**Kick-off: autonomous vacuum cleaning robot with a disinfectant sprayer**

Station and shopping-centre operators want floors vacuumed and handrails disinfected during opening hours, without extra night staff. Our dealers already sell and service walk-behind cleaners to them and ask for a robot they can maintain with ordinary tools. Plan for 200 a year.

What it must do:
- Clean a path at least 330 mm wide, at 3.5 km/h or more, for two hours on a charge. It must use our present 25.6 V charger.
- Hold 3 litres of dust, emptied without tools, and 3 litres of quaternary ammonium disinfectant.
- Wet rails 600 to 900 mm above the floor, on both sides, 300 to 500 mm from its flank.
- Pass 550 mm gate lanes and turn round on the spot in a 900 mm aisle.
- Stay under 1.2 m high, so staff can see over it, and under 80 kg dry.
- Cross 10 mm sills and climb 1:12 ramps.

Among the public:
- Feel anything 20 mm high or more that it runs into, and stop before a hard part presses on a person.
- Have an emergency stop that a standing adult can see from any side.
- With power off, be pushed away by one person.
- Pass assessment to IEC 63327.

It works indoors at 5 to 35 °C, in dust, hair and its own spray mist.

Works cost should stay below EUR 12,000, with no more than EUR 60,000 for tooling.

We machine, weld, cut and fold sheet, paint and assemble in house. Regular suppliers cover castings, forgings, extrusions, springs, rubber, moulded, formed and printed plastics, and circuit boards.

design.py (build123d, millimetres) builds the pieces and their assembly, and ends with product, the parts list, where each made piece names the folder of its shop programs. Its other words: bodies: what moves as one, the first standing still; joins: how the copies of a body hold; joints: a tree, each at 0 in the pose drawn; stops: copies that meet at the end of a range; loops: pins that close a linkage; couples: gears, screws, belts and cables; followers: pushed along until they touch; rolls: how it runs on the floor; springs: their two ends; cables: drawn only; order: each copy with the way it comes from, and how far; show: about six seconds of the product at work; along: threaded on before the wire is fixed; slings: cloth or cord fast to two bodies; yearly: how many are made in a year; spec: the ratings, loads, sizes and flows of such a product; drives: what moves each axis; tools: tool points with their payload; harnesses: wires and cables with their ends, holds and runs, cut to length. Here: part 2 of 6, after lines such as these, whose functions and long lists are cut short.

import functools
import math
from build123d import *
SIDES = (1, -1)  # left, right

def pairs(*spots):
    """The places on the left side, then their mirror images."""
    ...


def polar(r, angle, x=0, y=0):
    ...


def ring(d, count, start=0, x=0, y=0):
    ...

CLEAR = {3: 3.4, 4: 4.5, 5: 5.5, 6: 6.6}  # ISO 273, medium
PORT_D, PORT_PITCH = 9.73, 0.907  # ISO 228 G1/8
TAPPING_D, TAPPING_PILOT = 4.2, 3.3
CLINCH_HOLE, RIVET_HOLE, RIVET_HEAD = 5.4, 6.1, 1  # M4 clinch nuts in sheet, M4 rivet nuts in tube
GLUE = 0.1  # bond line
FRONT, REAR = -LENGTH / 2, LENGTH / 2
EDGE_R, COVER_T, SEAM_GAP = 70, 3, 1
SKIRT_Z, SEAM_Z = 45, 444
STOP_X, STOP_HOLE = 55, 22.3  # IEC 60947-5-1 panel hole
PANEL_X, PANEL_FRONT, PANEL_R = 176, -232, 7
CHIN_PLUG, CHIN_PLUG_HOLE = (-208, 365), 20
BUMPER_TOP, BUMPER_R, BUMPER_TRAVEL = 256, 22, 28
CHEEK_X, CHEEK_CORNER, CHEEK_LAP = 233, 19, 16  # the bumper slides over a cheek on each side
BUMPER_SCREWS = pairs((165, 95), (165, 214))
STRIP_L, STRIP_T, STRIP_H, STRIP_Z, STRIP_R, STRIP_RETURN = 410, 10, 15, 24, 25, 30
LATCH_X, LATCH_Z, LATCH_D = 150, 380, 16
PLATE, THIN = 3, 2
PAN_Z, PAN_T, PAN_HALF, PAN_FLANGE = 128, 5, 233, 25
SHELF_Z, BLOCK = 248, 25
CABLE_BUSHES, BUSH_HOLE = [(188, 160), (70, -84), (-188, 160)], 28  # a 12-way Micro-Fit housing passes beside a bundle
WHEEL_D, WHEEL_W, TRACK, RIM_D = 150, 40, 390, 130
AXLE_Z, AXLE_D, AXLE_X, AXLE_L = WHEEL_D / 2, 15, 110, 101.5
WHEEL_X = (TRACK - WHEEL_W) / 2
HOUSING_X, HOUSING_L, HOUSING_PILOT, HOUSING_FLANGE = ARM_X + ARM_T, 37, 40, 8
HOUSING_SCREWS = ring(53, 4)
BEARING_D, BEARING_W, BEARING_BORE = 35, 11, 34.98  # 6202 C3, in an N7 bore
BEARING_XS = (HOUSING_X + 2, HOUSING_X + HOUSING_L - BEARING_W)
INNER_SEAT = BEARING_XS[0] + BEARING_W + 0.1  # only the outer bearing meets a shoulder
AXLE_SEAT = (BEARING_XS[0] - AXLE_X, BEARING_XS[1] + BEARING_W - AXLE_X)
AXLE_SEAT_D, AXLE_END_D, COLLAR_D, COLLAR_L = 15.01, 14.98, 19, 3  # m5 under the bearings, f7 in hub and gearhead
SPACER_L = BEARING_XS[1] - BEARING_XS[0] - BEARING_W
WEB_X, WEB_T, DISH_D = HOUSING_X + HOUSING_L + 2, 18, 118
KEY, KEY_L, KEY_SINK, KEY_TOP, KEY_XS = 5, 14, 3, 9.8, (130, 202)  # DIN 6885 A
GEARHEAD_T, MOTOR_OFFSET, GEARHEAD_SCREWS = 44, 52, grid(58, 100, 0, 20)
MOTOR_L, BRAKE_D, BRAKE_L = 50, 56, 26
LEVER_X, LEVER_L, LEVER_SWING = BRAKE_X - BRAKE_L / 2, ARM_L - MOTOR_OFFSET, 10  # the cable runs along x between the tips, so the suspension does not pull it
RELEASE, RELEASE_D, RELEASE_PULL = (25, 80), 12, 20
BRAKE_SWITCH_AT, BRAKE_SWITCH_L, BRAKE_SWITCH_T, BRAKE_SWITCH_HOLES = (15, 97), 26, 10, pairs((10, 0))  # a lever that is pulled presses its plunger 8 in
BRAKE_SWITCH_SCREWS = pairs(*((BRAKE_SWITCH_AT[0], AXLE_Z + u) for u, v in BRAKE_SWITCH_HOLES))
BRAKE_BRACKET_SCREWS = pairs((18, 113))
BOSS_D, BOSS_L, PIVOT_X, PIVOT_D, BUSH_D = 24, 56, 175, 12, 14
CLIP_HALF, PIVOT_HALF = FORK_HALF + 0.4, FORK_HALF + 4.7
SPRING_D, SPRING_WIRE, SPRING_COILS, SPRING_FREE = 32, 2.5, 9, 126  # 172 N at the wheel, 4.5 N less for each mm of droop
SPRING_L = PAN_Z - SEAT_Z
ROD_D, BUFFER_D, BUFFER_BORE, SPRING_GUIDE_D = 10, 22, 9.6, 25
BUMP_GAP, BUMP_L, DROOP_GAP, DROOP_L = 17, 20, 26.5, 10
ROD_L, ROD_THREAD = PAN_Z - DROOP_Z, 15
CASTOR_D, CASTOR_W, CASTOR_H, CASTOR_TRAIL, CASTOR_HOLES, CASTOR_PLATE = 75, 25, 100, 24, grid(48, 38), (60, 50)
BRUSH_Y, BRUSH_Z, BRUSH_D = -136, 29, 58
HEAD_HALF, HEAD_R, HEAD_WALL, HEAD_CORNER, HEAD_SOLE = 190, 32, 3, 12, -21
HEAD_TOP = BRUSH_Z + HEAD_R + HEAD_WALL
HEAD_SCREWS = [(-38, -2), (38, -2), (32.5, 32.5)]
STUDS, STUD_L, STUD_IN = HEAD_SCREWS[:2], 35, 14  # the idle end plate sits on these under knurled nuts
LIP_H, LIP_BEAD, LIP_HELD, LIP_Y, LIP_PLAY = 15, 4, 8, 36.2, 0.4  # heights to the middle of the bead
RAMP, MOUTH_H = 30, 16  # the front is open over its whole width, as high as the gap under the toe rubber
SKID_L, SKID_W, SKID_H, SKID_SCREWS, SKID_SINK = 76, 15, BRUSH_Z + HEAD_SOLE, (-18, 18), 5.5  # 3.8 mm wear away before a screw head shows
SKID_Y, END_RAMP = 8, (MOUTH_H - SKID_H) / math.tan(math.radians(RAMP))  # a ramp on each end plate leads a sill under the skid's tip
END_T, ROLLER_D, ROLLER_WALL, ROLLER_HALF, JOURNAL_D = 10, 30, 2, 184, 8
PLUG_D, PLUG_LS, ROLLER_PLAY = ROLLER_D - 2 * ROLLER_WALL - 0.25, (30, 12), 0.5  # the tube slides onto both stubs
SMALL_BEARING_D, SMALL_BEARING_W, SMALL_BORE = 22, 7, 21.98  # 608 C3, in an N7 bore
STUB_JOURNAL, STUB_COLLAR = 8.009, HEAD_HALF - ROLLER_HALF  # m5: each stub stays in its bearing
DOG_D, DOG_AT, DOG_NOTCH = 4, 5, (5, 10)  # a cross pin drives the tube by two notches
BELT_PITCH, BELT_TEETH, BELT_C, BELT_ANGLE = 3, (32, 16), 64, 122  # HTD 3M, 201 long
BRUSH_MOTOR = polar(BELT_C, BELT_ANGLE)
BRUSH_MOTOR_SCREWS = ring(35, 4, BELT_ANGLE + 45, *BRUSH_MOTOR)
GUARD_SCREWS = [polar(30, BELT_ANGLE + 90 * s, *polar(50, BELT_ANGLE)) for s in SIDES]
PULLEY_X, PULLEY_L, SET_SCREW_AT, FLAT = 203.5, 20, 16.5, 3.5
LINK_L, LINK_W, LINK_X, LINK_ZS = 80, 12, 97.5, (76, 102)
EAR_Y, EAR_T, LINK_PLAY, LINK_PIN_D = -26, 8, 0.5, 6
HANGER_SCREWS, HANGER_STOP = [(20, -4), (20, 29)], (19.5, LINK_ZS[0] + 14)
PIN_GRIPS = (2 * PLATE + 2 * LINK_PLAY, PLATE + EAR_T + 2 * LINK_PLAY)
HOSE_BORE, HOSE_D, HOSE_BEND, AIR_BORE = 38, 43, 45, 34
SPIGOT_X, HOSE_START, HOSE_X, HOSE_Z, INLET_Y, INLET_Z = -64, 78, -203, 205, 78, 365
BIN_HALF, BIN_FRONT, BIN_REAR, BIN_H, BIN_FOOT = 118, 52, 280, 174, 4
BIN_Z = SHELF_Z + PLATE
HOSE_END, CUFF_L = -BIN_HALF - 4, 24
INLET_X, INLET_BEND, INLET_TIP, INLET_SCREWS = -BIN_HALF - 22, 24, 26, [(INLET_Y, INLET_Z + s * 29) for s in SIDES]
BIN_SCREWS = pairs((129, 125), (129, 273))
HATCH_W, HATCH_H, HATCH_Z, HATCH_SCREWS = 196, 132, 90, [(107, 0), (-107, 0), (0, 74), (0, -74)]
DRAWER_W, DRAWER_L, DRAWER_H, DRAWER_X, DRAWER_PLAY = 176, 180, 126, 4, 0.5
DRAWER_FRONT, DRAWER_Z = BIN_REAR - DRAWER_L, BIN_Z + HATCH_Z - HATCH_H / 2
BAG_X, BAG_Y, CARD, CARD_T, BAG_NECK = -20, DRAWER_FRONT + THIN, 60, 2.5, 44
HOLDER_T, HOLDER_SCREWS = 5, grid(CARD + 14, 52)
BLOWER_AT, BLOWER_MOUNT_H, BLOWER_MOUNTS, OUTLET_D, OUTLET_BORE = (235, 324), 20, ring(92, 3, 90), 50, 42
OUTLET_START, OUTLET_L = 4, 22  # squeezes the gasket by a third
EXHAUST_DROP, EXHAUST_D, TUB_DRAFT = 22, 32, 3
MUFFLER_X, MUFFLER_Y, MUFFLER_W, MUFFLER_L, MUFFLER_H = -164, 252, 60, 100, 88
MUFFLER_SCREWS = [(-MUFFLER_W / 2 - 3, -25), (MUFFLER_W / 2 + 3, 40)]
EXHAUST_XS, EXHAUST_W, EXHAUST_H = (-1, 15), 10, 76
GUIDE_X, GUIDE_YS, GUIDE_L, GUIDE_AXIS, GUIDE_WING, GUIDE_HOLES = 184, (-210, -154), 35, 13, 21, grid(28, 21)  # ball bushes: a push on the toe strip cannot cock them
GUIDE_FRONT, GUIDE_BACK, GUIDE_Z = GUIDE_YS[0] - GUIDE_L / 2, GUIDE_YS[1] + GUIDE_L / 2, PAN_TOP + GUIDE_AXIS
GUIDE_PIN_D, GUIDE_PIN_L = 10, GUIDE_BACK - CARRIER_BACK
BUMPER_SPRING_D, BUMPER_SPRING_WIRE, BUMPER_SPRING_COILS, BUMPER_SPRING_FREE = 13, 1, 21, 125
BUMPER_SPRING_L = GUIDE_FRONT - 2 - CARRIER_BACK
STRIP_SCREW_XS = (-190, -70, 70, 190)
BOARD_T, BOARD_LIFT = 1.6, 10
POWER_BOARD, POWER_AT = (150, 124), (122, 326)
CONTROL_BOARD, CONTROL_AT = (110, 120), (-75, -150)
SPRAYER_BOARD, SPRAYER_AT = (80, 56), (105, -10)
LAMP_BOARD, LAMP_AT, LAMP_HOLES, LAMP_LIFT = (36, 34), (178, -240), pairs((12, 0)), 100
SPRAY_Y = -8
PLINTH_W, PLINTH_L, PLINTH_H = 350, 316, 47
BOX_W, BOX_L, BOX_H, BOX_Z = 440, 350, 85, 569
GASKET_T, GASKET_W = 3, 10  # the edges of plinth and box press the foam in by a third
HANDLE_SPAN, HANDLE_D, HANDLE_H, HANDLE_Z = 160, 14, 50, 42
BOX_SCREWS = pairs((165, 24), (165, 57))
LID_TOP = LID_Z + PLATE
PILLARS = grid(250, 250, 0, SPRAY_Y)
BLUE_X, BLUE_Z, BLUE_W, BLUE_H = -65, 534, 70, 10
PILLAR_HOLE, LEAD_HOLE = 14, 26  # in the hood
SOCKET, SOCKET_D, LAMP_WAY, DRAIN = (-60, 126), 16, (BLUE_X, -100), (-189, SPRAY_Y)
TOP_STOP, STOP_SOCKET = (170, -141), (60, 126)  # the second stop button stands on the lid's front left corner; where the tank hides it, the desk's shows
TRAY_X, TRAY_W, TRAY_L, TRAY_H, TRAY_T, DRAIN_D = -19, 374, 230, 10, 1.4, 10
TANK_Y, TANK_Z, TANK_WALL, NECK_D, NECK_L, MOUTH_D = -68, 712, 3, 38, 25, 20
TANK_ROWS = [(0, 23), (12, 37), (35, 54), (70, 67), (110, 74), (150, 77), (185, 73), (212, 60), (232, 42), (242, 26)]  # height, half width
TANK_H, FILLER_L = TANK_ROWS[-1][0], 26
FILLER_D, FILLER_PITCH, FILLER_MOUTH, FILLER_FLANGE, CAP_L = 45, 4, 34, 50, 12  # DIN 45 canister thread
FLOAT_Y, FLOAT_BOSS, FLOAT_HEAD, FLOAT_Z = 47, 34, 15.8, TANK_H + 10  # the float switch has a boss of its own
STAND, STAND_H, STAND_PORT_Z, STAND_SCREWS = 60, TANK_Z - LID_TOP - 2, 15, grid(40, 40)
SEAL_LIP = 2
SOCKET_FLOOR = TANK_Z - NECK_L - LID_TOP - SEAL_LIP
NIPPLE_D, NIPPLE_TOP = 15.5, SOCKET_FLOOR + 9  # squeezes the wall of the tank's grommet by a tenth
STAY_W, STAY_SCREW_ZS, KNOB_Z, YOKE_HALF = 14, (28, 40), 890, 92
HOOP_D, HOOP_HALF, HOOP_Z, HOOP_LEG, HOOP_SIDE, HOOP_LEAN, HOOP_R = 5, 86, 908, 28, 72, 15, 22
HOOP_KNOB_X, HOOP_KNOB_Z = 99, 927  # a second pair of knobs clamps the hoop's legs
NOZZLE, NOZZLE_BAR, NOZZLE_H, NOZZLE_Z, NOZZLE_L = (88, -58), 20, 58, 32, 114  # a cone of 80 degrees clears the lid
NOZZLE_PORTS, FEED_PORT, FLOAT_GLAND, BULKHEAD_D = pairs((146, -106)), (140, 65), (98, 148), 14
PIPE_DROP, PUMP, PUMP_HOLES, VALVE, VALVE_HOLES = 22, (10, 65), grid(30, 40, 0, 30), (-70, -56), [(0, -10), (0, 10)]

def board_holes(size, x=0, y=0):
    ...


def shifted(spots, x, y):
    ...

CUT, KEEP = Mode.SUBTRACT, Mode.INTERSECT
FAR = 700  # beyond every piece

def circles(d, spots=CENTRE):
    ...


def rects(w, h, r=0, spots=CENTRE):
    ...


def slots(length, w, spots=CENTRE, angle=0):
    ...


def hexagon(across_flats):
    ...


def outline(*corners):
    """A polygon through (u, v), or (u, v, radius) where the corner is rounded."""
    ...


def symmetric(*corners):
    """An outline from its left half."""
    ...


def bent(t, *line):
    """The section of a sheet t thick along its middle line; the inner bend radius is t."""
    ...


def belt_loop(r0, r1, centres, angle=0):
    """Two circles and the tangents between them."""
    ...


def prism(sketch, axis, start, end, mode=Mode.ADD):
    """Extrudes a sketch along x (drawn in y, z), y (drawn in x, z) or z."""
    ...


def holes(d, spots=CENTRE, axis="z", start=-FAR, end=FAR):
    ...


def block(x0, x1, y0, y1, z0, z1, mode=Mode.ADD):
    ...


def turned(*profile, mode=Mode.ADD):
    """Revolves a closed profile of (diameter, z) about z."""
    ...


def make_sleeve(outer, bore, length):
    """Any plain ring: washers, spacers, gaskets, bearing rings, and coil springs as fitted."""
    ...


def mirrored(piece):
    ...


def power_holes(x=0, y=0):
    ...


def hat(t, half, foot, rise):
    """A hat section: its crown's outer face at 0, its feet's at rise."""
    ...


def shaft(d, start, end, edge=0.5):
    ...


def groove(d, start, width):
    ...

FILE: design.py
def make_pivot_pin():
    with BuildPart() as pin:
        shaft(PIVOT_D - 0.04, -PIVOT_HALF, PIVOT_HALF)
        for start in (CLIP_HALF, -CLIP_HALF - 1.25):
            groove(10, start, 1.25)  # DIN 6799
    return pin.part


def tapped_rod(d, length):
    with BuildPart() as rod:
        shaft(d, 0, length)
        holes(5, end=ROD_THREAD)
        holes(5, start=length - ROD_THREAD)
    return rod.part


def make_spring_rod():
    return tapped_rod(ROD_D, ROD_L)


def make_spring_guide():
    return make_sleeve(SPRING_GUIDE_D, ROD_D + 0.2, SPRING_L - BUMP_GAP - BUMP_L)


def make_bump_buffer():
    return make_sleeve(BUFFER_D, BUFFER_BORE, BUMP_L)


def make_droop_buffer():
    return make_sleeve(BUFFER_D, BUFFER_BORE, DROOP_L)


def make_bearing_housing():
    first, second = INNER_SEAT - HOUSING_X, BEARING_XS[1] - HOUSING_X
    with BuildPart() as housing:
        turned((BEARING_D + 1, -4), (HOUSING_PILOT - 1, -4), (HOUSING_PILOT, -3.5), (HOUSING_PILOT, 0), (64, 0), (64, HOUSING_FLANGE), (43, HOUSING_FLANGE),
               (43, HOUSING_L - 0.5), (42, HOUSING_L), (BEARING_D + 1, HOUSING_L), (BEARING_BORE, HOUSING_L - 0.5), (BEARING_BORE, second), (30, second), (30, first),
               (BEARING_BORE, first), (BEARING_BORE, -3.5))
        holes(CLEAR[5], HOUSING_SCREWS)
    return housing.part


def make_axle():
    with BuildPart() as axle:
        shaft(AXLE_END_D, 0, AXLE_L)
        prism(circles(AXLE_SEAT_D), "z", AXLE_SEAT[0], AXLE_SEAT[1])
        prism(circles(COLLAR_D), "z", AXLE_SEAT[0] - COLLAR_L, AXLE_SEAT[0])  # the hub screw draws hub, bearings and spacer against it
        prism(slots(KEY_L, KEY, [(0, x - AXLE_X) for x in KEY_XS], 90), "y", AXLE_D / 2 - KEY_SINK, AXLE_D, CUT)
        holes(6, start=AXLE_L - 18)
    return axle.part


def make_bearing_spacer():
    return make_sleeve(20, AXLE_D + 0.2, SPACER_L)


def keyed_bore():
    holes(AXLE_D)
    block(-KEY / 2, KEY / 2, 0, KEY_TOP, -FAR, FAR, CUT)


def make_wheel_hub():
    web = WEB_X - WHEEL_X
    with BuildPart() as hub:
        shaft(RIM_D, 0, WHEEL_W)
        holes(DISH_D, end=web)
        holes(DISH_D, start=web + WEB_T)
        holes(24, ring(76, 6))
        turned((0, web), (AXLE_D + 1, web), (0, web + AXLE_D / 2 + 0.5), mode=CUT)
        holes(AXLE_D)
        block(0, KEY_TOP, -KEY / 2, KEY / 2, -FAR, FAR, CUT)
    return hub.part


def tyre_form():
    with BuildPart() as form:
        prism(circles(WHEEL_D), "z", 1, WHEEL_W - 1)
        fillet(form.edges().filter_by(GeomType.CIRCLE), 5)
    return form.part


def make_tyre():
    with BuildPart() as tyre:
        add(tyre_form())
        holes(RIM_D)
    return tyre.part


def make_brake_switch_bracket():
    y, top, half = BRAKE_SWITCH_AT[1] - (BRAKE_SWITCH_T + PLATE) / 2, PAN_Z - PLATE / 2, BRAKE_SWITCH_AT[0] + BRAKE_SWITCH_L / 2
    with BuildPart() as bracket:
        prism(bent(PLATE, (y, AXLE_Z - 17), (y, top), (BRAKE_BRACKET_SCREWS[0][1] + 9, top)), "x", -half, half)
        holes(3, BRAKE_SWITCH_SCREWS, "y")
        holes(CLEAR[5], BRAKE_BRACKET_SCREWS)
    return bracket.part


# ---------------------------------------------------------------- floor head

def head_section(wall=0):
    half = HEAD_R + wall
    return symmetric((half, HEAD_SOLE), (half, half, HEAD_CORNER + wall))


def make_floor_head():
    """An extruded channel with three screw ports. Litter passes under its short front wall; the rear wall has a keyhole slot for the lip."""
    rib, mouth, (port_y, port_z) = LIP_Y + (LIP_BEAD + LIP_PLAY) / 2 + THIN, MOUTH_H - BRUSH_Z, HEAD_SCREWS[0]
    with BuildPart() as head:
        prism(head_section(HEAD_WALL), "x", -HEAD_HALF, HEAD_HALF)
        prism(circles(9, HEAD_SCREWS), "x", -HEAD_HALF, HEAD_HALF)
        block(-HEAD_HALF, HEAD_HALF, 0, rib, HEAD_SOLE, port_z)
        prism(outline((port_y - 4, port_z), (-HEAD_R - HEAD_WALL, mouth), (0, mouth), (0, port_z)), "x", -HEAD_HALF, HEAD_HALF)  # leads litter in
        prism(head_section(), "x", -HEAD_HALF, HEAD_HALF, CUT)
        block(-HEAD_HALF, HEAD_HALF, -FAR, 0, HEAD_SOLE, mouth, CUT)
        prism(rects(THIN + LIP_PLAY, 2 * LIP_HELD, 0, [(LIP_Y, HEAD_SOLE)]), "x", -HEAD_HALF, HEAD_HALF, CUT)
        holes(LIP_BEAD + LIP_PLAY, [(LIP_Y, HEAD_SOLE + LIP_HELD)], "x")
        holes(TAPPING_PILOT, HEAD_SCREWS, "x")
        holes(4, STUDS, "x", end=STUD_IN + 2 - HEAD_HALF)
        holes(AIR_BORE, [(SPIGOT_X, 0)])
    return head.part


def make_head_ear():
    top = LINK_ZS[1] - BRUSH_Z + 8
    with BuildPart() as ear:
        prism(outline((EAR_Y - 16, 10, 2), (0, 10), (0, HEAD_R + 10, 3), (EAR_Y + 9, top, 6), (EAR_Y - 9, top, 6)), "x", -EAR_T / 2, EAR_T / 2)
        prism(head_section(HEAD_WALL), "x", -EAR_T, EAR_T, CUT)
        holes(LINK_PIN_D + 0.2, [(EAR_Y, z - BRUSH_Z) for z in LINK_ZS], "x")
    return ear.part


def make_head_spigot():
    return make_sleeve(HOSE_BORE, AIR_BORE, HOSE_START + CUFF_L - 2 - HEAD_TOP)


def end_plate(shape, screws, rear):
    """rear: the way along the plate's x axis that points to the robot's rear."""
    prism(shape, "z", 0, END_T)
    holes(SMALL_BORE, end=SMALL_BEARING_W)
    turned((0, 0), (SMALL_BORE + 1, 0), (SMALL_BORE, 0.5), (0, 0.5), mode=CUT)
    holes(16)
    holes(CLEAR[4], screws)
    holes(3, [(rear * (SKID_Y + y), END_T / 2) for y in SKID_SCREWS], "y", end=HEAD_SOLE + 8)


def make_drive_end_plate():
    with BuildPart() as plate:
        end_plate(outline((-46, MOUTH_H - BRUSH_Z, 3), (END_RAMP - 46, HEAD_SOLE, 3), (46, HEAD_SOLE, 8), (46, 40, 16), (-6, 78, 20), (-57, 78, 22), (-57, 22, 10),
                          (-46, 8, 10)), HEAD_SCREWS, 1)
        prism(slots(18, 15, [BRUSH_MOTOR], BELT_ANGLE), "z", 0, END_T, CUT)
        holes(CLEAR[3] + 0.5, BRUSH_MOTOR_SCREWS)  # the play tightens the belt
        holes(3, GUARD_SCREWS)
    return plate.part


def make_idle_end_plate():
    with BuildPart() as plate:
        end_plate(outline((-46, HEAD_SOLE, 8), (46 - END_RAMP, HEAD_SOLE, 3), (46, MOUTH_H - BRUSH_Z, 3), (46, 42, 16), (-46, 42, 16)), STUDS, -1)
    return plate.part


def make_head_skid():
    """Carries the head on the floor and lifts it over thresholds."""
    with BuildPart() as skid:
        prism(symmetric((SKID_L / 2 - SKID_H / math.tan(math.radians(RAMP)), 0), (SKID_L / 2, SKID_H)), "x", END_T / 2 - SKID_W, END_T / 2)
        holes(CLEAR[3], [(0, y) for y in SKID_SCREWS])
        holes(6.2, [(0, y) for y in SKID_SCREWS], end=SKID_SINK)
    return skid.part


def make_belt_guard():
    depth = PULLEY_X + PULLEY_L + 2 - HEAD_HALF - END_T
    with BuildPart() as guard:
        prism(belt_loop(-HEAD_SOLE, 24, BELT_C, BELT_ANGLE), "z", 0, depth + 2)
        prism(slots(70, 10, [polar(50, BELT_ANGLE)], BELT_ANGLE + 90), "z", 0, 3)
        prism(belt_loop(-HEAD_SOLE - 2, 22, BELT_C, BELT_ANGLE), "z", 0, depth, CUT)
        holes(CLEAR[3], GUARD_SCREWS)
    return guard.part


def make_head_lip():
    """Seals the head behind the roller. It slides in by its bead, and the end plates keep it there."""
    half = HEAD_HALF - LIP_PLAY
    with BuildPart() as lip:
        prism(rects(2 * ROLLER_HALF, LIP_H, 0, [(0, LIP_H / 2)]), "y", -THIN / 2, THIN / 2)
        prism(circles(LIP_BEAD, [(0, LIP_H)]), "x", -half, half)
    return lip.part


def make_roller_tube():
    half, (width, depth) = ROLLER_HALF - ROLLER_PLAY, DOG_NOTCH
    with BuildPart() as roller:
        prism(circles(ROLLER_D), "z", -half, half)
        holes(ROLLER_D - 2 * ROLLER_WALL)
        prism(slots(2 * depth, width, [(0, half)], 90), "x", -ROLLER_D, ROLLER_D, CUT)
    return roller.part


def roller_stub(tip, plug_l):
    turned((0, -plug_l), (PLUG_D - 3, -plug_l), (PLUG_D, 1.5 - plug_l), (PLUG_D, 0), (ROLLER_D, 0), (ROLLER_D, 2), (11.5, 2), (11.5, STUB_COLLAR), (STUB_JOURNAL, STUB_COLLAR),
           (STUB_JOURNAL, tip - 0.5), (STUB_JOURNAL - 1, tip), (0, tip))


def make_drive_stub():
    tip = PULLEY_X + PULLEY_L - ROLLER_HALF
    with BuildPart() as stub:
        roller_stub(tip, PLUG_LS[0])
        holes(DOG_D - 0.02, [(0, -DOG_AT)], "x")
        block(-JOURNAL_D, JOURNAL_D, FLAT, JOURNAL_D, tip - 8, tip, CUT)
    return stub.part


def make_idle_stub():
    with BuildPart() as stub:
        roller_stub(HEAD_HALF + SMALL_BEARING_W + 1 - ROLLER_HALF, PLUG_LS[1])
    return stub.part


def make_head_link():
    with BuildPart() as link:
        prism(slots(LINK_L + LINK_W, LINK_W, [(0, LINK_L / 2)], 90), "z", 0, PLATE)
        holes(LINK_PIN_D + 0.3, [(0, 0), (0, LINK_L)])
    return link.part


def make_left_hanger():
    m = PLATE / 2
    with BuildPart() as hanger:
        prism(bent(PLATE, (m, LINK_ZS[0] - 11 - PAN_Z), (m, -m), (27, -m)), "y", -13, 38)
        holes(LINK_PIN_D + 0.3, [(0, z - PAN_Z) for z in LINK_ZS], "x")
        holes(CLEAR[4], shifted([HANGER_STOP], 0, -PAN_Z), "x")
        holes(CLEAR[5], HANGER_SCREWS)
    return hanger.part


def make_right_hanger():
    return mirrored(make_left_hanger())


def link_pin(grip):
    with BuildPart() as pin:
        turned((0, -2), (10, -2), (10, 0), (LINK_PIN_D, 0), (LINK_PIN_D, grip + 2), (LINK_PIN_D - 1, grip + 2.5), (0, grip + 2.5))
        groove(5, grip, 0.75)  # DIN 6799
    return pin.part


def make_hanger_pin():
    return link_pin(PIN_GRIPS[0])


def make_head_pin():
    return link_pin(PIN_GRIPS[1])


# ---------------------------------------------------------------- air path

def make_dust_chamber():
    """Top and sides, with feet on z = 0 and two tabs that the service door shuts on."""
    with BuildPart() as chamber:
        prism(Pos(0, BIN_H) * hat(THIN, BIN_HALF - THIN / 2, BIN_HALF + 19, -BIN_H), "y", BIN_FRONT, BIN_REAR)
        prism(rects(THIN, 24, 0, pairs((BIN_HALF - THIN / 2, LATCH_Z - BIN_Z))), "y", BIN_REAR, REAR - COVER_T)
        holes(HOSE_BORE + 0.6, [(INLET_Y, INLET_Z - BIN_Z)], "x", end=0)
        holes(OUTLET_D + 0.2, shifted([BLOWER_AT], 0, -BIN_Z), "x", end=0)
        holes(CLEAR[4], shifted(INLET_SCREWS + shifted([(-v, u) for u, v in BLOWER_MOUNTS], *BLOWER_AT), 0, -BIN_Z), "x", end=0)
        holes(CLEAR[4], BIN_SCREWS)
    return chamber.part


def make_dust_chamber_floor():
    """Floor, front and rear, welded into the chamber."""
    with BuildPart() as floor:
        prism(Pos((BIN_FRONT + BIN_REAR) / 2, BIN_FOOT) * channel(THIN, BIN_REAR - BIN_FRONT, BIN_H), "x", -BIN_HALF, BIN_HALF)
        prism(symmetric((BIN_HALF - THIN, 0), (BIN_HALF - THIN, BIN_H - THIN, THIN)), "y", -FAR, FAR, KEEP)
        holes(CLINCH_HOLE, shifted(HATCH_SCREWS, 0, HATCH_Z), "y", BIN_REAR - THIN)
        prism(rects(HATCH_W, HATCH_H, 10, [(0, HATCH_Z)]), "y", BIN_REAR - THIN, BIN_REAR, CUT)
    return floor.part


def make_drawer_guide():
    """Welded between the chamber's front and rear, level with the sill of the hatch."""
    with BuildPart() as guide:
        prism(channel(THIN, DRAWER_W + 2 * (DRAWER_PLAY + THIN), 10), "y", BIN_FRONT + THIN, BIN_REAR - THIN)
    return guide.part


def make_bag_drawer():
    """About the middle of its floor. Its slotted sides keep the bag off the fine filter."""
    relief, collar = 2 * THIN + 0.5, (BAG_X - DRAWER_X, INLET_Z - DRAWER_Z)
    with BuildPart() as drawer:
        prism(channel(THIN, DRAWER_L, DRAWER_H), "x", relief - DRAWER_W / 2, DRAWER_W / 2 - relief)
        prism(channel(THIN, DRAWER_W, DRAWER_H - 26), "y", relief - DRAWER_L / 2, DRAWER_L / 2 - relief)
        prism(slots(76, 14, [(20 * k - 70, 52) for k in range(8)], 90), "x", -FAR, FAR, CUT)
        prism(slots(90, 28, [(0, DRAWER_H - 30)]), "y", 0, FAR, CUT)  # the grip
        holes(HOSE_BORE + 4, [collar], "y", end=0)
        holes(CLINCH_HOLE, shifted(HOLDER_SCREWS, *collar), "y", end=0)
    return drawer.part


def make_collar_holder():
    """About the bag's collar, which drops in from above between it and the drawer's front wall."""
    with BuildPart() as holder:
        prism(rects(CARD + 26, CARD + 12, 4, [(0, -2)]), "y", 0, HOLDER_T)
        prism(symmetric((CARD / 2 + 0.5, -CARD / 2), (CARD / 2 + 0.5, CARD / 2), (CARD / 2 + 3, CARD / 2 + 5)), "y", 0, CARD_T + 0.5, CUT)
        prism(slots(CARD + BAG_NECK + 2, BAG_NECK + 2, [(0, CARD / 2)], 90), "y", 0, HOLDER_T, CUT)
        holes(CLEAR[4], HOLDER_SCREWS, "y")
    return holder.part


def make_inlet_elbow():
    """Takes the hose outside the chamber's right wall; the cone on its other end finds the bag's collar."""
    tip, wall = DRAWER_FRONT + INLET_TIP, THIN - BIN_HALF
    with BuildPart() as elbow:
        with BuildLine() as path:
            FilletPolyline((INLET_X, INLET_Y), (BAG_X, INLET_Y), (BAG_X, tip - 8), radius=INLET_BEND)
        mouth = Plane.YZ.offset(INLET_X)
        sweep(mouth * circles(HOSE_BORE, [(INLET_Y, 0)]), path.wire())
        extrude(Plane.XZ.offset(8 - tip) * circles(HOSE_BORE, [(BAG_X, 0)]), amount=-8, taper=7)
        prism(rects(HOSE_BORE + 6, 72, 8, [(INLET_Y, 0)]), "x", wall, wall + 10)
        sweep(mouth * circles(AIR_BORE, [(INLET_Y, 0)]), path.wire(), mode=CUT)
        holes(AIR_BORE, [(BAG_X, 0)], "y", start=tip - 8)
        holes(TAPPING_PILOT, shifted(INLET_SCREWS, 0, -INLET_Z), "x")
    return elbow.part


def make_outlet_tube():
    return make_sleeve(OUTLET_D, OUTLET_BORE, OUTLET_L)


def hatch(t):
    prism(rects(2 * BIN_HALF - 6, HATCH_H + 32, 8), "y", 0, t)
    holes(CLEAR[4], HATCH_SCREWS, "y")


def make_dust_lid():
    with BuildPart() as lid:
        hatch(5)
    return lid.part


def make_dust_lid_gasket():
    with BuildPart() as gasket:
        hatch(3)
        prism(rects(HATCH_W, HATCH_H, 10), "y", 0, 3, CUT)
    return gasket.part


def make_blower_gasket():
    return make_sleeve(OUTLET_D + 6, OUTLET_D - 12, 6)


def make_felt_seal():
    return make_sleeve(ROLLER_D, 11, 3)


def tub(w, length, r, top, depth, mode=Mode.ADD, draft=TUB_DRAFT):
    """A rounded box that narrows downward."""
    extrude(Plane.XY.offset(top) * rects(w, length, r), amount=-depth, taper=draft, mode=mode)


def notch(u, width, depth):
    """A drafted slot, open at the top."""
    return Pos(u, 0) * symmetric((width / 2 + 0.02 * depth, 1), (width / 2, -depth, width / 2 - 1))


def muffler_form():
    with BuildPart() as form:
        tub(MUFFLER_W, MUFFLER_L, 8, 0, MUFFLER_H)
        extrude(circles(9, MUFFLER_SCREWS), amount=-14, taper=1)
    return form.part


def make_muffler():
    """Hangs under the shelf, which closes it; the air meets the foam and turns to the slots at the rear."""
    with BuildPart() as muffler:
        add(muffler_form())
        tub(MUFFLER_W - 2 * THIN, MUFFLER_L - 2 * THIN, 8 - THIN, 0, MUFFLER_H - THIN, CUT)
        holes(TAPPING_PILOT, MUFFLER_SCREWS, start=-14)
        for x in EXHAUST_XS:
            prism(notch(x, EXHAUST_W, EXHAUST_H), "y", MUFFLER_L / 2 - 8, FAR, CUT)
    return muffler.part


def make_muffler_collar():
    """Lies on the shelf and closes round the blower's outlet."""
    return make_sleeve(EXHAUST_D + 13, EXHAUST_D - 1, 6)


def make_muffler_lining():
    with BuildPart() as lining:
        prism(rects(MUFFLER_W - 14, MUFFLER_L - 14, 4), "z", 0, 6)
    return lining.part


# ---------------------------------------------------------------- bumper

def make_bumper_carrier():
    with BuildPart() as carrier:
        prism(symmetric((205, STRIP_Z, 2), (205, 228, 10)), "y", 0, PLATE)
        prism(rects(110, 70, 10, [(0, 175)]), "y", 0, PLATE, CUT)
        holes(CLINCH_HOLE, BUMPER_SCREWS, "y")
        holes(CLEAR[5], pairs((GUIDE_X, GUIDE_Z)), "y")
        holes(CLEAR[4], [(x, STRIP_Z + STRIP_H / 2) for x in STRIP_SCREW_XS], "y")
    return carrier.part


def make_toe_strip():
    side, end = STRIP_L / 2 + STRIP_R, STRIP_R + STRIP_RETURN
    with BuildPart() as strip:
        with BuildLine() as path:
            FilletPolyline((side, end), (side, 0), (-side, 0), (-side, end), radius=STRIP_R)
        sweep(Plane.XZ.offset(-end) * rects(STRIP_T, STRIP_H, 0, [(side, 0)]), path.wire())
        holes(4, [(x, 0) for x in STRIP_SCREW_XS], "y", start=STRIP_T / 2 - 7.5)
    return strip.part


def make_toe_rubber():
    """Follows the toe strip round both corners; its middle lies 2 further out."""
    r = STRIP_R + 2
    side, end = STRIP_L / 2 + r, r + STRIP_RETURN
    with BuildPart() as rubber:
        with BuildLine() as path:
            FilletPolyline((side, end), (side, 0), (-side, 0), (-side, end), radius=r)
        sweep(Plane.XZ.offset(-end) * rects(12, 8, 2, [(side, 0)]), path.wire())
    return rubber.part


def make_bumper_cheek():
    """Hangs from the slot floor and closes the bumper's stroke, so that the black front runs up to the side panel."""
    x, top, half = CHEEK_X - THIN / 2, SHELF_Z - THIN / 2, BUMPER_TRAVEL / 2 + 2
    with BuildPart() as cheek:
        prism(bent(THIN, (x, SKIRT_Z + 12), (x, top - CHEEK_CORNER), (x - CHEEK_CORNER, top), (PANEL_X - CHEEK_LAP, top)), "y", -half, half)
    return cheek.part


def make_bumper_pin():
    return tapped_rod(GUIDE_PIN_D, GUIDE_PIN_L)


# ---------------------------------------------------------------- sprayer

def channel(t, width, rise):
    """A U section: its web's outer face at 0, its legs' ends at rise."""
    half, m = (width - t) / 2, math.copysign(t / 2, rise)
    return bent(t, (-half, rise), (-half, m), (half, m), (half, rise))


def sprayer_floor_holes():
    holes(CLEAR[6], shifted(PILLARS, 0, -SPRAY_Y))


def make_plinth():
    relief = 2 * THIN + 0.5
    with BuildPart() as plinth:
        prism(channel(THIN, PLINTH_L, -PLINTH_H), "x", relief - PLINTH_W / 2, PLINTH_W / 2 - relief)
        prism(channel(THIN, PLINTH_W, -PLINTH_H), "y", relief - PLINTH_L / 2, PLINTH_L / 2 - relief)
        prism(rects(PLINTH_W - 2 * THIN - 0.6, THIN, 0, [(0, s * (PLINTH_L - THIN) / 2) for s in SIDES]), "z", -PLINTH_H, -relief - 1)  # the walls close the corners
        prism(rects(THIN, PLINTH_L - 2 * THIN - 0.6, 0, pairs(((PLINTH_W - THIN) / 2, 0))), "z", -PLINTH_H, -relief - 1)
        prism(rects(BLUE_W, BLUE_H, 2, [(BLUE_X, BLUE_Z - BOX_Z)]), "y", -FAR, 0, CUT)
        sprayer_floor_holes()
        holes(LEAD_HOLE, shifted([SOCKET, STOP_SOCKET], 0, -SPRAY_Y))
    return plinth.part


def make_plinth_gasket():  # its corners close round the pillars
    w, length = PLINTH_W + 4, PLINTH_L + 4
    x, y, gusset = w / 2 - GASKET_W, length / 2 - GASKET_W, PILLARS[0][0] - 17
    with BuildPart() as gasket:
        prism(rects(w, length, 3), "z", 0, GASKET_T)
        prism(symmetric((gusset, -y, 3), (gusset, -gusset, 15), (x, -gusset, 3), (x, gusset, 3), (gusset, gusset, 15), (gusset, y, 3)), "z", 0, GASKET_T, CUT)
        holes(10, shifted(PILLARS, 0, -SPRAY_Y))
    return gasket.part


def make_lead_collar():  # cemented on the hood round each lead hole
    return make_sleeve(LEAD_HOLE + 4, LEAD_HOLE, 8)


def make_sprayer_box():
    with BuildPart() as box:
        prism(channel(THIN, BOX_L, BOX_H), "x", -BOX_W / 2, BOX_W / 2)
        holes(CLEAR[4], BOX_SCREWS, "y")
        sprayer_floor_holes()
        holes(SOCKET_D + 0.3, shifted([SOCKET, STOP_SOCKET], 0, -SPRAY_Y))
        holes(11, shifted([DRAIN], 0, -SPRAY_Y))
        holes(CLEAR[6], pairs((HANDLE_SPAN / 2, HANDLE_Z)), "y", start=0)
    return box.part


def make_box_side():
    with BuildPart() as side:
        prism(Rot(0, 0, 90) * channel(THIN, BOX_L - 2 * THIN, 68), "z", 2 * THIN, BOX_H)
        prism(rects(THIN, BOX_L - 6 * THIN - 2, 0, [(-THIN / 2, 0)]), "z", THIN + 0.2, 2 * THIN)
        holes(CLINCH_HOLE, [(x - BOX_W / 2, z) for x, z in BOX_SCREWS if x > 0], "y")
    return side.part


def make_lid_gasket():
    with BuildPart() as gasket:
        prism(rects(BOX_W + 3, BOX_L + 3, 2), "z", -GASKET_T, 0)
        prism(rects(BOX_W + 3 - 2 * GASKET_W, BOX_L + 3 - 2 * GASKET_W, 3), "z", -GASKET_T, 0, CUT)
    return gasket.part


def make_sprayer_lid():
    """Laps over the box, so that mist and spills run off outside."""
    with BuildPart() as lid:
        prism(rects(BOX_W + 4, BOX_L + 4, 3, [(0, SPRAY_Y)]), "z", 0, PLATE)
        holes(CLEAR[6], PILLARS + pairs(NOZZLE))
        holes(CLEAR[5], shifted(STAND_SCREWS, 0, TANK_Y))
        holes(CLEAR[4], shifted(PUMP_HOLES, *PUMP) + shifted(VALVE_HOLES, *VALVE))
        holes(BULKHEAD_D + 0.3, [*NOZZLE_PORTS, FEED_PORT, FLOAT_GLAND])
        holes(STOP_HOLE, [TOP_STOP])
        holes(3, board_holes(SPRAYER_BOARD, *SPRAYER_AT))
    return lid.part


def tray_form(wall=0, top=TRAY_H):
    spread_by = 2 * ((top - TRAY_H) * math.tan(math.radians(10)) - wall)
    with BuildPart() as form:
        tub(TRAY_W + spread_by, TRAY_L + spread_by, 12 + spread_by / 2, top, top - wall, draft=10)
        fillet(form.edges().group_by(Axis.Z)[0], 5 - wall)
    return form.part


def make_drip_tray():  # its drain lies outside the plinth, on the side away from the power board
    with BuildPart() as tray:
        add(tray_form())
        add(tray_form(TRAY_T), mode=CUT)
        holes(DRAIN_D + 2 * GLUE, [(DRAIN[0] - TRAY_X, 0)])
    return tray.part


def make_drain_tube():
    return make_sleeve(DRAIN_D, DRAIN_D - 3, 10)


@functools.cache
def tank_form(wall=0):
    """A four-sided egg on a neck, or the room inside it."""
    with BuildPart() as form:
        for k, (z, half) in enumerate(TANK_ROWS):
            below, above = TANK_ROWS[max(k - 1, 0)], TANK_ROWS[min(k + 1, len(TANK_ROWS) - 1)]
            lean = math.atan2(above[1] - below[1], above[0] - below[0])
            half -= wall * math.cos(lean)
            with BuildSketch(Plane.XY.offset(z + wall * math.sin(lean))) as section:
                with BuildLine():
                    for angle in range(0, 360, 90):
                        ThreePointArc(polar(1.12 * half, angle - 45), polar(half, angle), polar(1.12 * half, angle + 45))
                make_face()
                fillet(section.vertices(), 0.3 * half)
        loft()
        neck = NECK_D - 2 * wall
        revolve(Plane.XZ * outline((0, wall - NECK_L), (neck / 2, wall - NECK_L, 5 - wall), (neck / 2, TANK_H / 2), (0, TANK_H / 2)), Axis.Z)
        with BuildPart() as boss:
            prism(circles(FLOAT_BOSS - 2 * wall, [(0, FLOAT_Y)]), "z", TANK_H / 2, FLOAT_Z - wall)
            fillet(boss.edges().group_by(Axis.Z)[-1], 4 - wall)
        if wall:  # the melt rounds the throats
            boss_wall = form.faces().filter_by(GeomType.CYLINDER).sort_by(Axis.Y)[-1]
            fillet(boss_wall.edges().filter_by(GeomType.BSPLINE), wall)
            turned((0, 0), (neck - 1, 0), (neck + 4, wall), (neck + 4, TANK_H / 2), (0, TANK_H / 2))
    return form.part


def make_tank():
    with BuildPart() as tank:
        add(tank_form())
        add(tank_form(TANK_WALL), mode=CUT)
        holes(MOUTH_D, end=0)
        holes(MOUTH_D, [(0, FLOAT_Y)], start=TANK_H / 2)
        holes(FILLER_MOUTH, start=TANK_H / 2)
    return tank.part


def make_tank_stand():
    with BuildPart() as stand:
        prism(rects(STAND, STAND), "z", 0, STAND_H)
        holes(NECK_D + 1, start=SOCKET_FLOOR)
        turned((0, SOCKET_FLOOR), (NIPPLE_D, SOCKET_FLOOR), (NIPPLE_D, NIPPLE_TOP - 1), (NIPPLE_D - 2, NIPPLE_TOP), (0, NIPPLE_TOP))
        holes(7, start=STAND_PORT_Z - 5)  # the way to the port
        holes(4.5, [(0, STAND_PORT_Z)], "y", end=0)
        holes(PORT_D, [(0, STAND_PORT_Z)], "y", end=11 - STAND / 2)
        holes(5, STAND_SCREWS, end=14)
        for start in (-STAND / 2, STAND / 2 - 8.5):
            holes(4, [(0, z) for z in STAY_SCREW_ZS], "x", start, start + 8.5)
    return stand.part

def make_tank_stay():
    foot, head, knob = (STAND + THIN) / 2, YOKE_HALF + THIN / 2, KNOB_Z - LID_TOP
    with BuildPart() as stay:
        prism(bent(THIN, (foot, STAY_SCREW_ZS[0] - 7), (foot, 52), (66, 91), (head, knob - 25), (head, knob + 9)), "y", -STAY_W / 2, STAY_W / 2)
        holes(CLEAR[4], [(0, z) for z in STAY_SCREW_ZS], "x")
        prism(slots(8, CLEAR[4], [(0, knob)], 90), "x", 0, FAR, CUT)
    return stay.part


def make_tank_yoke():
    """About the line between the knobs; its collar bears on the filler's flange, and a fork round the float's boss keeps the tank from turning."""
    top, pad = TANK_Z + TANK_H - KNOB_Z, YOKE_HALF - 13
    with BuildPart() as yoke:
        with BuildSketch(Plane.XZ):
            with BuildLine():
                inner = ThreePointArc((-pad, 0), (0, top + 6), (pad, 0))
                outer = ThreePointArc((-pad - 7, 0), (0, top + 12), (pad + 7, 0))
                Line(inner @ 0, outer @ 0)
                Line(inner @ 1, outer @ 1)
            make_face()
        extrude(amount=11, both=True)
        prism(rects(13, 22, 0, pairs((pad + 6.5, 0))), "z", -10, HOOP_KNOB_Z - KNOB_Z + 7)
        prism(circles(12, [(0, HOOP_KNOB_Z - KNOB_Z)]), "x", pad, HOOP_KNOB_X)
        prism(circles(12, [(0, HOOP_KNOB_Z - KNOB_Z)]), "x", -HOOP_KNOB_X, -pad)
        prism(circles(FILLER_D + 13), "z", top, top + 8)
        prism(rects(FLOAT_BOSS + 10, FLOAT_Y, 2, [(0, FLOAT_Y / 2)]), "z", top, top + 8)
        block(-FAR, FAR, -FAR, FAR, top + 8, FAR, CUT)
        holes(FILLER_D + 1)
        holes(FILLER_FLANGE + 1, end=top + TANK_WALL)
        holes(FLOAT_BOSS + 1, [(0, FLOAT_Y)])
        prism(slots(HOOP_D + 2, HOOP_D + 0.3, pairs((HOOP_HALF + 1, 0))), "z", HOOP_Z - KNOB_Z, FAR, CUT)  # the slots take up the hoop's spring-back
        for start in (-YOKE_HALF, YOKE_HALF - 10):
            holes(5, axis="x", start=start, end=start + 10)
        for start in (-HOOP_KNOB_X, HOOP_HALF):
            holes(5, [(0, HOOP_KNOB_Z - KNOB_Z)], "x", start, start + HOOP_KNOB_X - HOOP_HALF)
    return yoke.part


def hoop_crown():
    """The straight between the hoop's two shoulders."""
    return 2 * (HOOP_HALF - HOOP_R - HOOP_SIDE * math.sin(math.radians(HOOP_LEAN)))


def make_guard_hoop():
    """Guards the filler and the float switch's lead. It bears about 25 N from the front; the robot is moved by the handle on the box."""
    with BuildPart() as hoop:
        with BuildLine() as path:
            last = Line((HOOP_HALF, 0), (HOOP_HALF, HOOP_LEG))
            for angle, length in ((HOOP_LEAN, HOOP_SIDE), (90 - HOOP_LEAN, hoop_crown()), (90 - HOOP_LEAN, HOOP_SIDE), (HOOP_LEAN, HOOP_LEG)):
                arc = JernArc(last @ 1, last % 1, HOOP_R, angle)
                last = Line(arc @ 1, arc @ 1 + (arc % 1) * length)
        sweep(Plane.XZ * circles(HOOP_D, [(HOOP_HALF, 0)]), path.wire())
    return hoop.part


def make_nozzle_post():
    with BuildPart() as post:
        prism(rects(NOZZLE_BAR, NOZZLE_BAR), "z", 0, NOZZLE_H)
        holes(6, end=14)  # one screw clamps it at any heading
        holes(4.5, start=NOZZLE_Z - 2)
        holes(PORT_D, start=NOZZLE_H - 11)
        holes(PORT_D, [(0, NOZZLE_Z)], "x", start=NOZZLE_BAR / 2 - 13)
    return post.part


# ---------------------------------------------------------------- circuit boards

def bare_board(size, spots):
    with BuildPart() as board:
        prism(rects(*size), "z", 0, BOARD_T)
        holes(3.2, spots)
    return board.part


def make_power_board():
    return bare_board(POWER_BOARD, power_holes())


def make_control_board():
    return bare_board(CONTROL_BOARD, board_holes(CONTROL_BOARD))


def make_sprayer_board():
    return bare_board(SPRAYER_BOARD, board_holes(SPRAYER_BOARD))


def make_lamp_board():
    return bare_board(LAMP_BOARD, LAMP_HOLES)


# ---------------------------------------------------------------- coil springs, as fitted

def make_suspension_spring():
    return make_sleeve(SPRING_D, SPRING_D - 2 * SPRING_WIRE, SPRING_L)


def make_bumper_spring():
    return make_sleeve(BUMPER_SPRING_D, BUMPER_SPRING_D - 2 * BUMPER_SPRING_WIRE, BUMPER_SPRING_L)


# ---------------------------------------------------------------- standard parts

def screw_shank(d, length):
    turned((0, -length), (0.77 * d, -length), (d, 0.12 * d - length), (d, 0), (0, 0))


@functools.cache
def make_cap_screw(d, length):  # ISO 4762
    head, key = {3: (5.5, 2.5), 4: (7, 3), 5: (8.5, 4), 6: (10, 5)}[d]
    with BuildPart() as screw:
        screw_shank(d, length)
        turned((0, 0), (head, 0), (head, 0.9 * d), (0.9 * head, d), (0, d))
        prism(hexagon(key), "z", 0.45 * d, d, CUT)
    return screw.part


@functools.cache
def make_button_screw(d, length):  # ISO 7380
    head, key = {3: (5.7, 2), 4: (7.6, 2.5), 5: (9.5, 3), 6: (10.5, 4)}[d]
    with BuildPart() as screw:
        screw_shank(d, length)
        turned((0, 0), (head, 0), (head, 0.1 * d), (0.8 * head, 0.33 * d), (0.46 * head, 0.55 * d), (0, 0.55 * d))
        prism(hexagon(key), "z", 0.15 * d, d, CUT)
    return screw.part


@functools.cache
def make_tapping_screw(length):
    with BuildPart() as screw:
        turned((0, -length), (0.8, -length), (TAPPING_D, 3.4 - length), (TAPPING_D, 0), (8, 0), (8, 2), (5.2, 3.5), (0, 3.5))
        for size in ((4, 1), (1, 4)):
            prism(rects(*size), "z", 1.6, 4, CUT)
    return screw.part


def make_dowel(d, length):  # ISO 2338
    with BuildPart() as pin:
        shaft(d, 0, length, d / 10)
    return pin.part


def make_stud(d, length):
    with BuildPart() as stud:
        screw_shank(d, length)
    return stud.part


def make_knurled_nut():  # DIN 466 M4
    with BuildPart() as nut:
        turned((4, 0), (8, 0), (8, 5.2), (16, 5.2), (16, 9.2), (4, 9.2))
    return nut.part


def make_set_screw():  # ISO 4026 M4 x 5
    with BuildPart() as screw:
        screw_shank(4, 5)
        prism(hexagon(2), "z", -2, 0, CUT)
    return screw.part


def make_thumb_screw(length):
    with BuildPart() as screw:
        screw_shank(4, length)
        turned((0, 0), (9, 0), (9, 3), (18, 3), (18, 9), (15, 11), (0, 11))
        holes(3, ring(19.6, 12))
    return screw.part


def make_coin_screw(length):
    with BuildPart() as screw:
        screw_shank(4, length)
        turned((0, 0), (12, 0), (12, 2), (9, 2.8), (0, 2.8))
        prism(rects(14, 2), "z", 1.2, 3, CUT)
    return screw.part


def make_nut(d, across_flats, height):
    with BuildPart() as nut:
        prism(hexagon(across_flats), "z", 0, height)
        holes(d)
    return nut.part


def make_clinch_nut():
    with BuildPart() as nut:
        turned((4, -0.9), (CLINCH_HOLE, -0.9), (CLINCH_HOLE, 0), (7.9, 0), (7.9, 2), (4, 2))
    return nut.part


def make_rivet_nut():
    with BuildPart() as nut:
        turned((4, -10), (RIVET_HOLE - 0.8, -10), (RIVET_HOLE, -9.6), (RIVET_HOLE, 0), (9, 0), (9, RIVET_HEAD), (4.7, RIVET_HEAD), (4.7, -5.5), (4, -5.5))
    return nut.part


def make_lock_nut():  # ISO 10511 M4
    d, across_flats, thread_length, height = 4, 7, 3.2, 5
    with BuildPart() as nut:
        prism(hexagon(across_flats), "z", 0, thread_length)
        turned((0, thread_length), (0.94 * across_flats, thread_length), (0.8 * across_flats, height), (0, height))
        holes(d)
    return nut.part


def make_insert():  # M4 x 8, heat set
    with BuildPart() as insert:
        prism(circles(5), "z", -8, 0)
        holes(4)
    return insert.part


def make_standoff(d, length, stud):
    with BuildPart() as standoff:
        prism(hexagon({3: 5.5, 4: 7, 6: 10}[d]), "z", 0, length)
        screw_shank(d, stud)
        holes(d, start=length - min(2.4 * d, length - 3))
    return standoff.part


def make_rubber_mount(d, height, thread_d, stud):
    with BuildPart() as mount:
        prism(circles(d), "z", 0, height)
        screw_shank(thread_d, stud)
        holes(thread_d, start=height - thread_d - 2)
    return mount.part


def make_circlip(groove_d, outer, t, gap):
    with BuildPart() as clip:
        add(make_sleeve(outer, groove_d, t))
        block(0, outer, -gap / 2, gap / 2, 0, t, CUT)
    return clip.part


def make_key():
    with BuildPart() as key:
        prism(slots(KEY_L, KEY, angle=90), "y", 0, KEY)
    return key.part


def make_pivot_bush():
    with BuildPart() as bush:
        turned((PIVOT_D + 0.04, -11), (BUSH_D - 0.6, -11), (BUSH_D, -10.2), (BUSH_D, 0), (20, 0), (20, 1), (PIVOT_D + 0.04, 1))
    return bush.part


def make_cable_bush():
    bore, barb, head = BUSH_HOLE - 3, BUSH_HOLE + 0.8, BUSH_HOLE + 3
    with BuildPart() as bush:
        turned((bore, -5), (BUSH_HOLE - 0.6, -5), (barb, 0), (BUSH_HOLE - 0.2, 0), (BUSH_HOLE - 0.2, PAN_T), (head, PAN_T), (head, PAN_T + 1.5), (bore, PAN_T + 1.5))
        for size in ((1.5, head), (head, 1.5)):
            prism(rects(*size), "z", -5, PAN_T - 1, CUT)
    return bush.part


def make_chin_plug():
    shank, barb = CHIN_PLUG_HOLE - 0.1, CHIN_PLUG_HOLE + 0.8
    with BuildPart() as cover:
        turned((0, 0), (shank - 2.4, 0), (shank - 2.4, -8.7), (shank - 1, -8.7), (barb, -COVER_T - 0.1), (shank, -COVER_T - 0.1), (shank, 0), (24, 0), (24, 1), (22, 1.5), (0, 1.5))
        for angle in (0, 60, 120):
            prism(slots(30, 2, angle=angle), "z", -FAR, -0.8, CUT)
    return cover.part


def make_tank_seal():
    with BuildPart() as grommet:
        turned((15, -SEAL_LIP), (24, -SEAL_LIP), (24, 0), (MOUTH_D, 0), (MOUTH_D, TANK_WALL), (23, TANK_WALL), (MOUTH_D, TANK_WALL + SEAL_LIP), (15, TANK_WALL + SEAL_LIP))
    return grommet.part


def make_tie_mount():
    with BuildPart() as mount:
        prism(rects(13, 13, 1), "z", 0, 1)
        block(-3.5, 3.5, -3, 3, 1, 3.5)
        block(-2, 2, -3, 3, 1, 2.4, CUT)
    return mount.part


# ---------------------------------------------------------------- bought units

def make_castor_plate():
    with BuildPart() as plate:
        prism(rects(*CASTOR_PLATE, 5), "z", -2, 0)
        holes(6.2, CASTOR_HOLES)
        turned((0, -2), (29, -2), (37, -5.8), (8, -5.8), (8, -12.2), (11.6, -12.2), (7, -14), (0, -14))  # upper race and king pin
    return plate.part


def make_castor_fork():
    low, leg = CASTOR_D / 2 - CASTOR_H, CASTOR_W / 2 + 3.5
    with BuildPart() as fork:
        prism(bent(2, (-leg, low - 15), (-leg, -11), (leg, -11), (leg, low - 15)), "y", -20, 40)
        prism(outline((-20, -9), (-20, -18), (CASTOR_TRAIL - 4, low - 8, 6), (CASTOR_TRAIL + 11, low - 8, 6), (20, -9)), "x", -20, 20, KEEP)
        turned((0, -10), (40, -10), (37, -6), (0, -6))
        holes(8.2, start=-13)
        prism(circles(6, [(CASTOR_TRAIL, low)]), "x", -leg - 1.5, leg + 1.5)
        for start in (-leg - 2.5, leg + 1):  # the axle's rivet heads
            prism(circles(10, [(CASTOR_TRAIL, low)]), "x", start, start + 1.5)
    return fork.part


def make_castor_wheel():
    half = CASTOR_W / 2
    with BuildPart() as wheel:
        prism(circles(CASTOR_D), "z", -half, half)
        fillet(wheel.edges().filter_by(GeomType.CIRCLE), 6)
        holes(CASTOR_D - 20, start=5)
        holes(CASTOR_D - 20, end=-5)
        prism(circles(15), "z", -half - 2.3, half + 2.3)
        holes(6.2)
    return wheel.part


def make_gearhead():
    with BuildPart() as case:
        prism(rects(78, 132, 10, [(0, 26)]), "z", -GEARHEAD_T, 0)
        chamfer(case.edges().group_by(Axis.Z)[0], 2)
        holes(25.2)
        holes(66, start=-30.2, end=-13.8)
        holes(6, GEARHEAD_SCREWS, start=-13)
    return case.part


def make_gearhead_output():
    with BuildPart() as output:
        prism(circles(25), "z", -GEARHEAD_T, 0)
        prism(circles(64), "z", -30, -14)  # the last gear
        keyed_bore()
    return output.part


def make_wheel_motor():
    with BuildPart() as motor:
        prism(rects(76, 76, 10), "z", 0, 8)
        turned((0, 8), (74, 8), (74, MOTOR_L - 3), (68, MOTOR_L), (0, MOTOR_L))
        for z in range(13, 45, 6):
            groove(70, z, 2)
        block(-8, 8, 30, 40, 20, 36)  # lead outlet
    return motor.part


def make_can(d, length):
    with BuildPart() as can:
        turned((0, 0), (d, 0), (d, length - 2), (d - 4, length), (0, length))
    return can.part


def make_wheel_brake():
    with BuildPart() as brake:
        add(make_can(BRAKE_D, BRAKE_L))
        prism(circles(4, [(0, BRAKE_L / 2)]), "x", -BRAKE_D / 2 - 6, BRAKE_D / 2 + 6)  # the release lever's pivots
        prism(circles(7, [(0, BRAKE_L / 2)]), "x", -BRAKE_D / 2 - 1.6, BRAKE_D / 2 + 1.6)
    return brake.part


def make_brake_lever():
    """The brake's hand release: drawn away from the motor, it lifts the armature off the disc."""
    with BuildPart() as lever:
        prism(circles(BRAKE_D + 10), "z", -4, 4)
        prism(slots(LEVER_L + 12, 12, [(0, LEVER_L / 2)], 90), "z", -1.5, 1.5)
        holes(BRAKE_D + 4)
        block(-FAR, FAR, -FAR, -5, -FAR, FAR, CUT)
        holes(4.1, axis="x")
        holes(2.5, [(0, LEVER_L)])
    return lever.part


def make_release_bush():
    with BuildPart() as bush:
        turned((2, -42), (8, -42), (8, -35), (10, -35), (10, -12), (RELEASE_D, -12), (RELEASE_D, 0), (18, 0), (18, 2), (5.1, 2), (5.1, RELEASE_PULL - 28), (7.1, RELEASE_PULL - 28),
               (7.1, -32), (2, -32))
    return bush.part


def make_release_knob():
    with BuildPart() as knob:
        turned((0, -32), (7, -32), (7, -28), (5, -28), (5, 2.1), (10, 2.1), (10, 8), (28, 9), (28, 12), (24, 13), (0, 13))
    return knob.part


def make_push_handle():
    half, rise = HANDLE_SPAN / 2, HANDLE_H - HANDLE_D / 2
    with BuildPart() as handle:
        with BuildLine(Plane.XZ) as path:
            FilletPolyline((-half, 0), (-half, rise), (half, rise), (half, 0), radius=20)
        sweep(circles(HANDLE_D, [(-half, 0)]), path.wire())
        holes(6, pairs((half, 0)), end=14)
    return handle.part


def make_brush_motor():
    with BuildPart() as motor:
        shaft(42, -68, 0, 1)
        holes(JOURNAL_D + 0.1, start=-62)
        holes(23, start=-55.2, end=-11.8)
        holes(3, shifted(BRUSH_MOTOR_SCREWS, -BRUSH_MOTOR[0], -BRUSH_MOTOR[1]), start=-8)
    return motor.part


def make_brush_motor_rotor():
    tip = PULLEY_X + PULLEY_L - HEAD_HALF
    with BuildPart() as rotor:
        shaft(JOURNAL_D, -61, tip)
        prism(circles(22), "z", -55, -12)
        block(-JOURNAL_D, JOURNAL_D, FLAT, JOURNAL_D, tip - 12, tip, CUT)
    return rotor.part


def pulley_radius(teeth):
    return teeth * BELT_PITCH / math.tau - 0.38


def make_pulley(teeth):
    d = 2 * pulley_radius(teeth)
    with BuildPart() as pulley:
        turned((0, 0), (d + 5, 0), (d + 5, 1), (d, 1), (d, 12), (d + 5, 12), (d + 5, 13), (18, 13), (18, PULLEY_L), (0, PULLEY_L))
        holes(1.9, ring(d - 0.5, teeth), start=1, end=12)
        holes(JOURNAL_D)
        holes(4, [(0, SET_SCREW_AT)], "y", start=0)
    return pulley.part


def make_belt():
    large, small = (pulley_radius(n) for n in BELT_TEETH)
    with BuildPart() as belt:
        prism(belt_loop(large + 1.2, small + 1.2, BELT_C, BELT_ANGLE), "z", 2, 11)
        prism(belt_loop(large, small, BELT_C, BELT_ANGLE), "z", 2, 11, CUT)
    return belt.part


def make_bristles():
    """Four rows in a V, which sweeps toward the middle."""
    with BuildPart() as bristles:
        with BuildSketch(mode=Mode.PRIVATE) as rows:
            Circle(ROLLER_D / 2 + 2)
            Rectangle(BRUSH_D, 2.5)
            Rectangle(2.5, BRUSH_D)
            Circle(BRUSH_D / 2, mode=KEEP)
        add(Solid.extrude_linear_with_rotation(rows.face(), (0, 0, 0), (0, 0, ROLLER_HALF - 1), 90))
        mirror(about=Plane.XY)
        holes(ROLLER_D + 2 * GLUE)
    return bristles.part
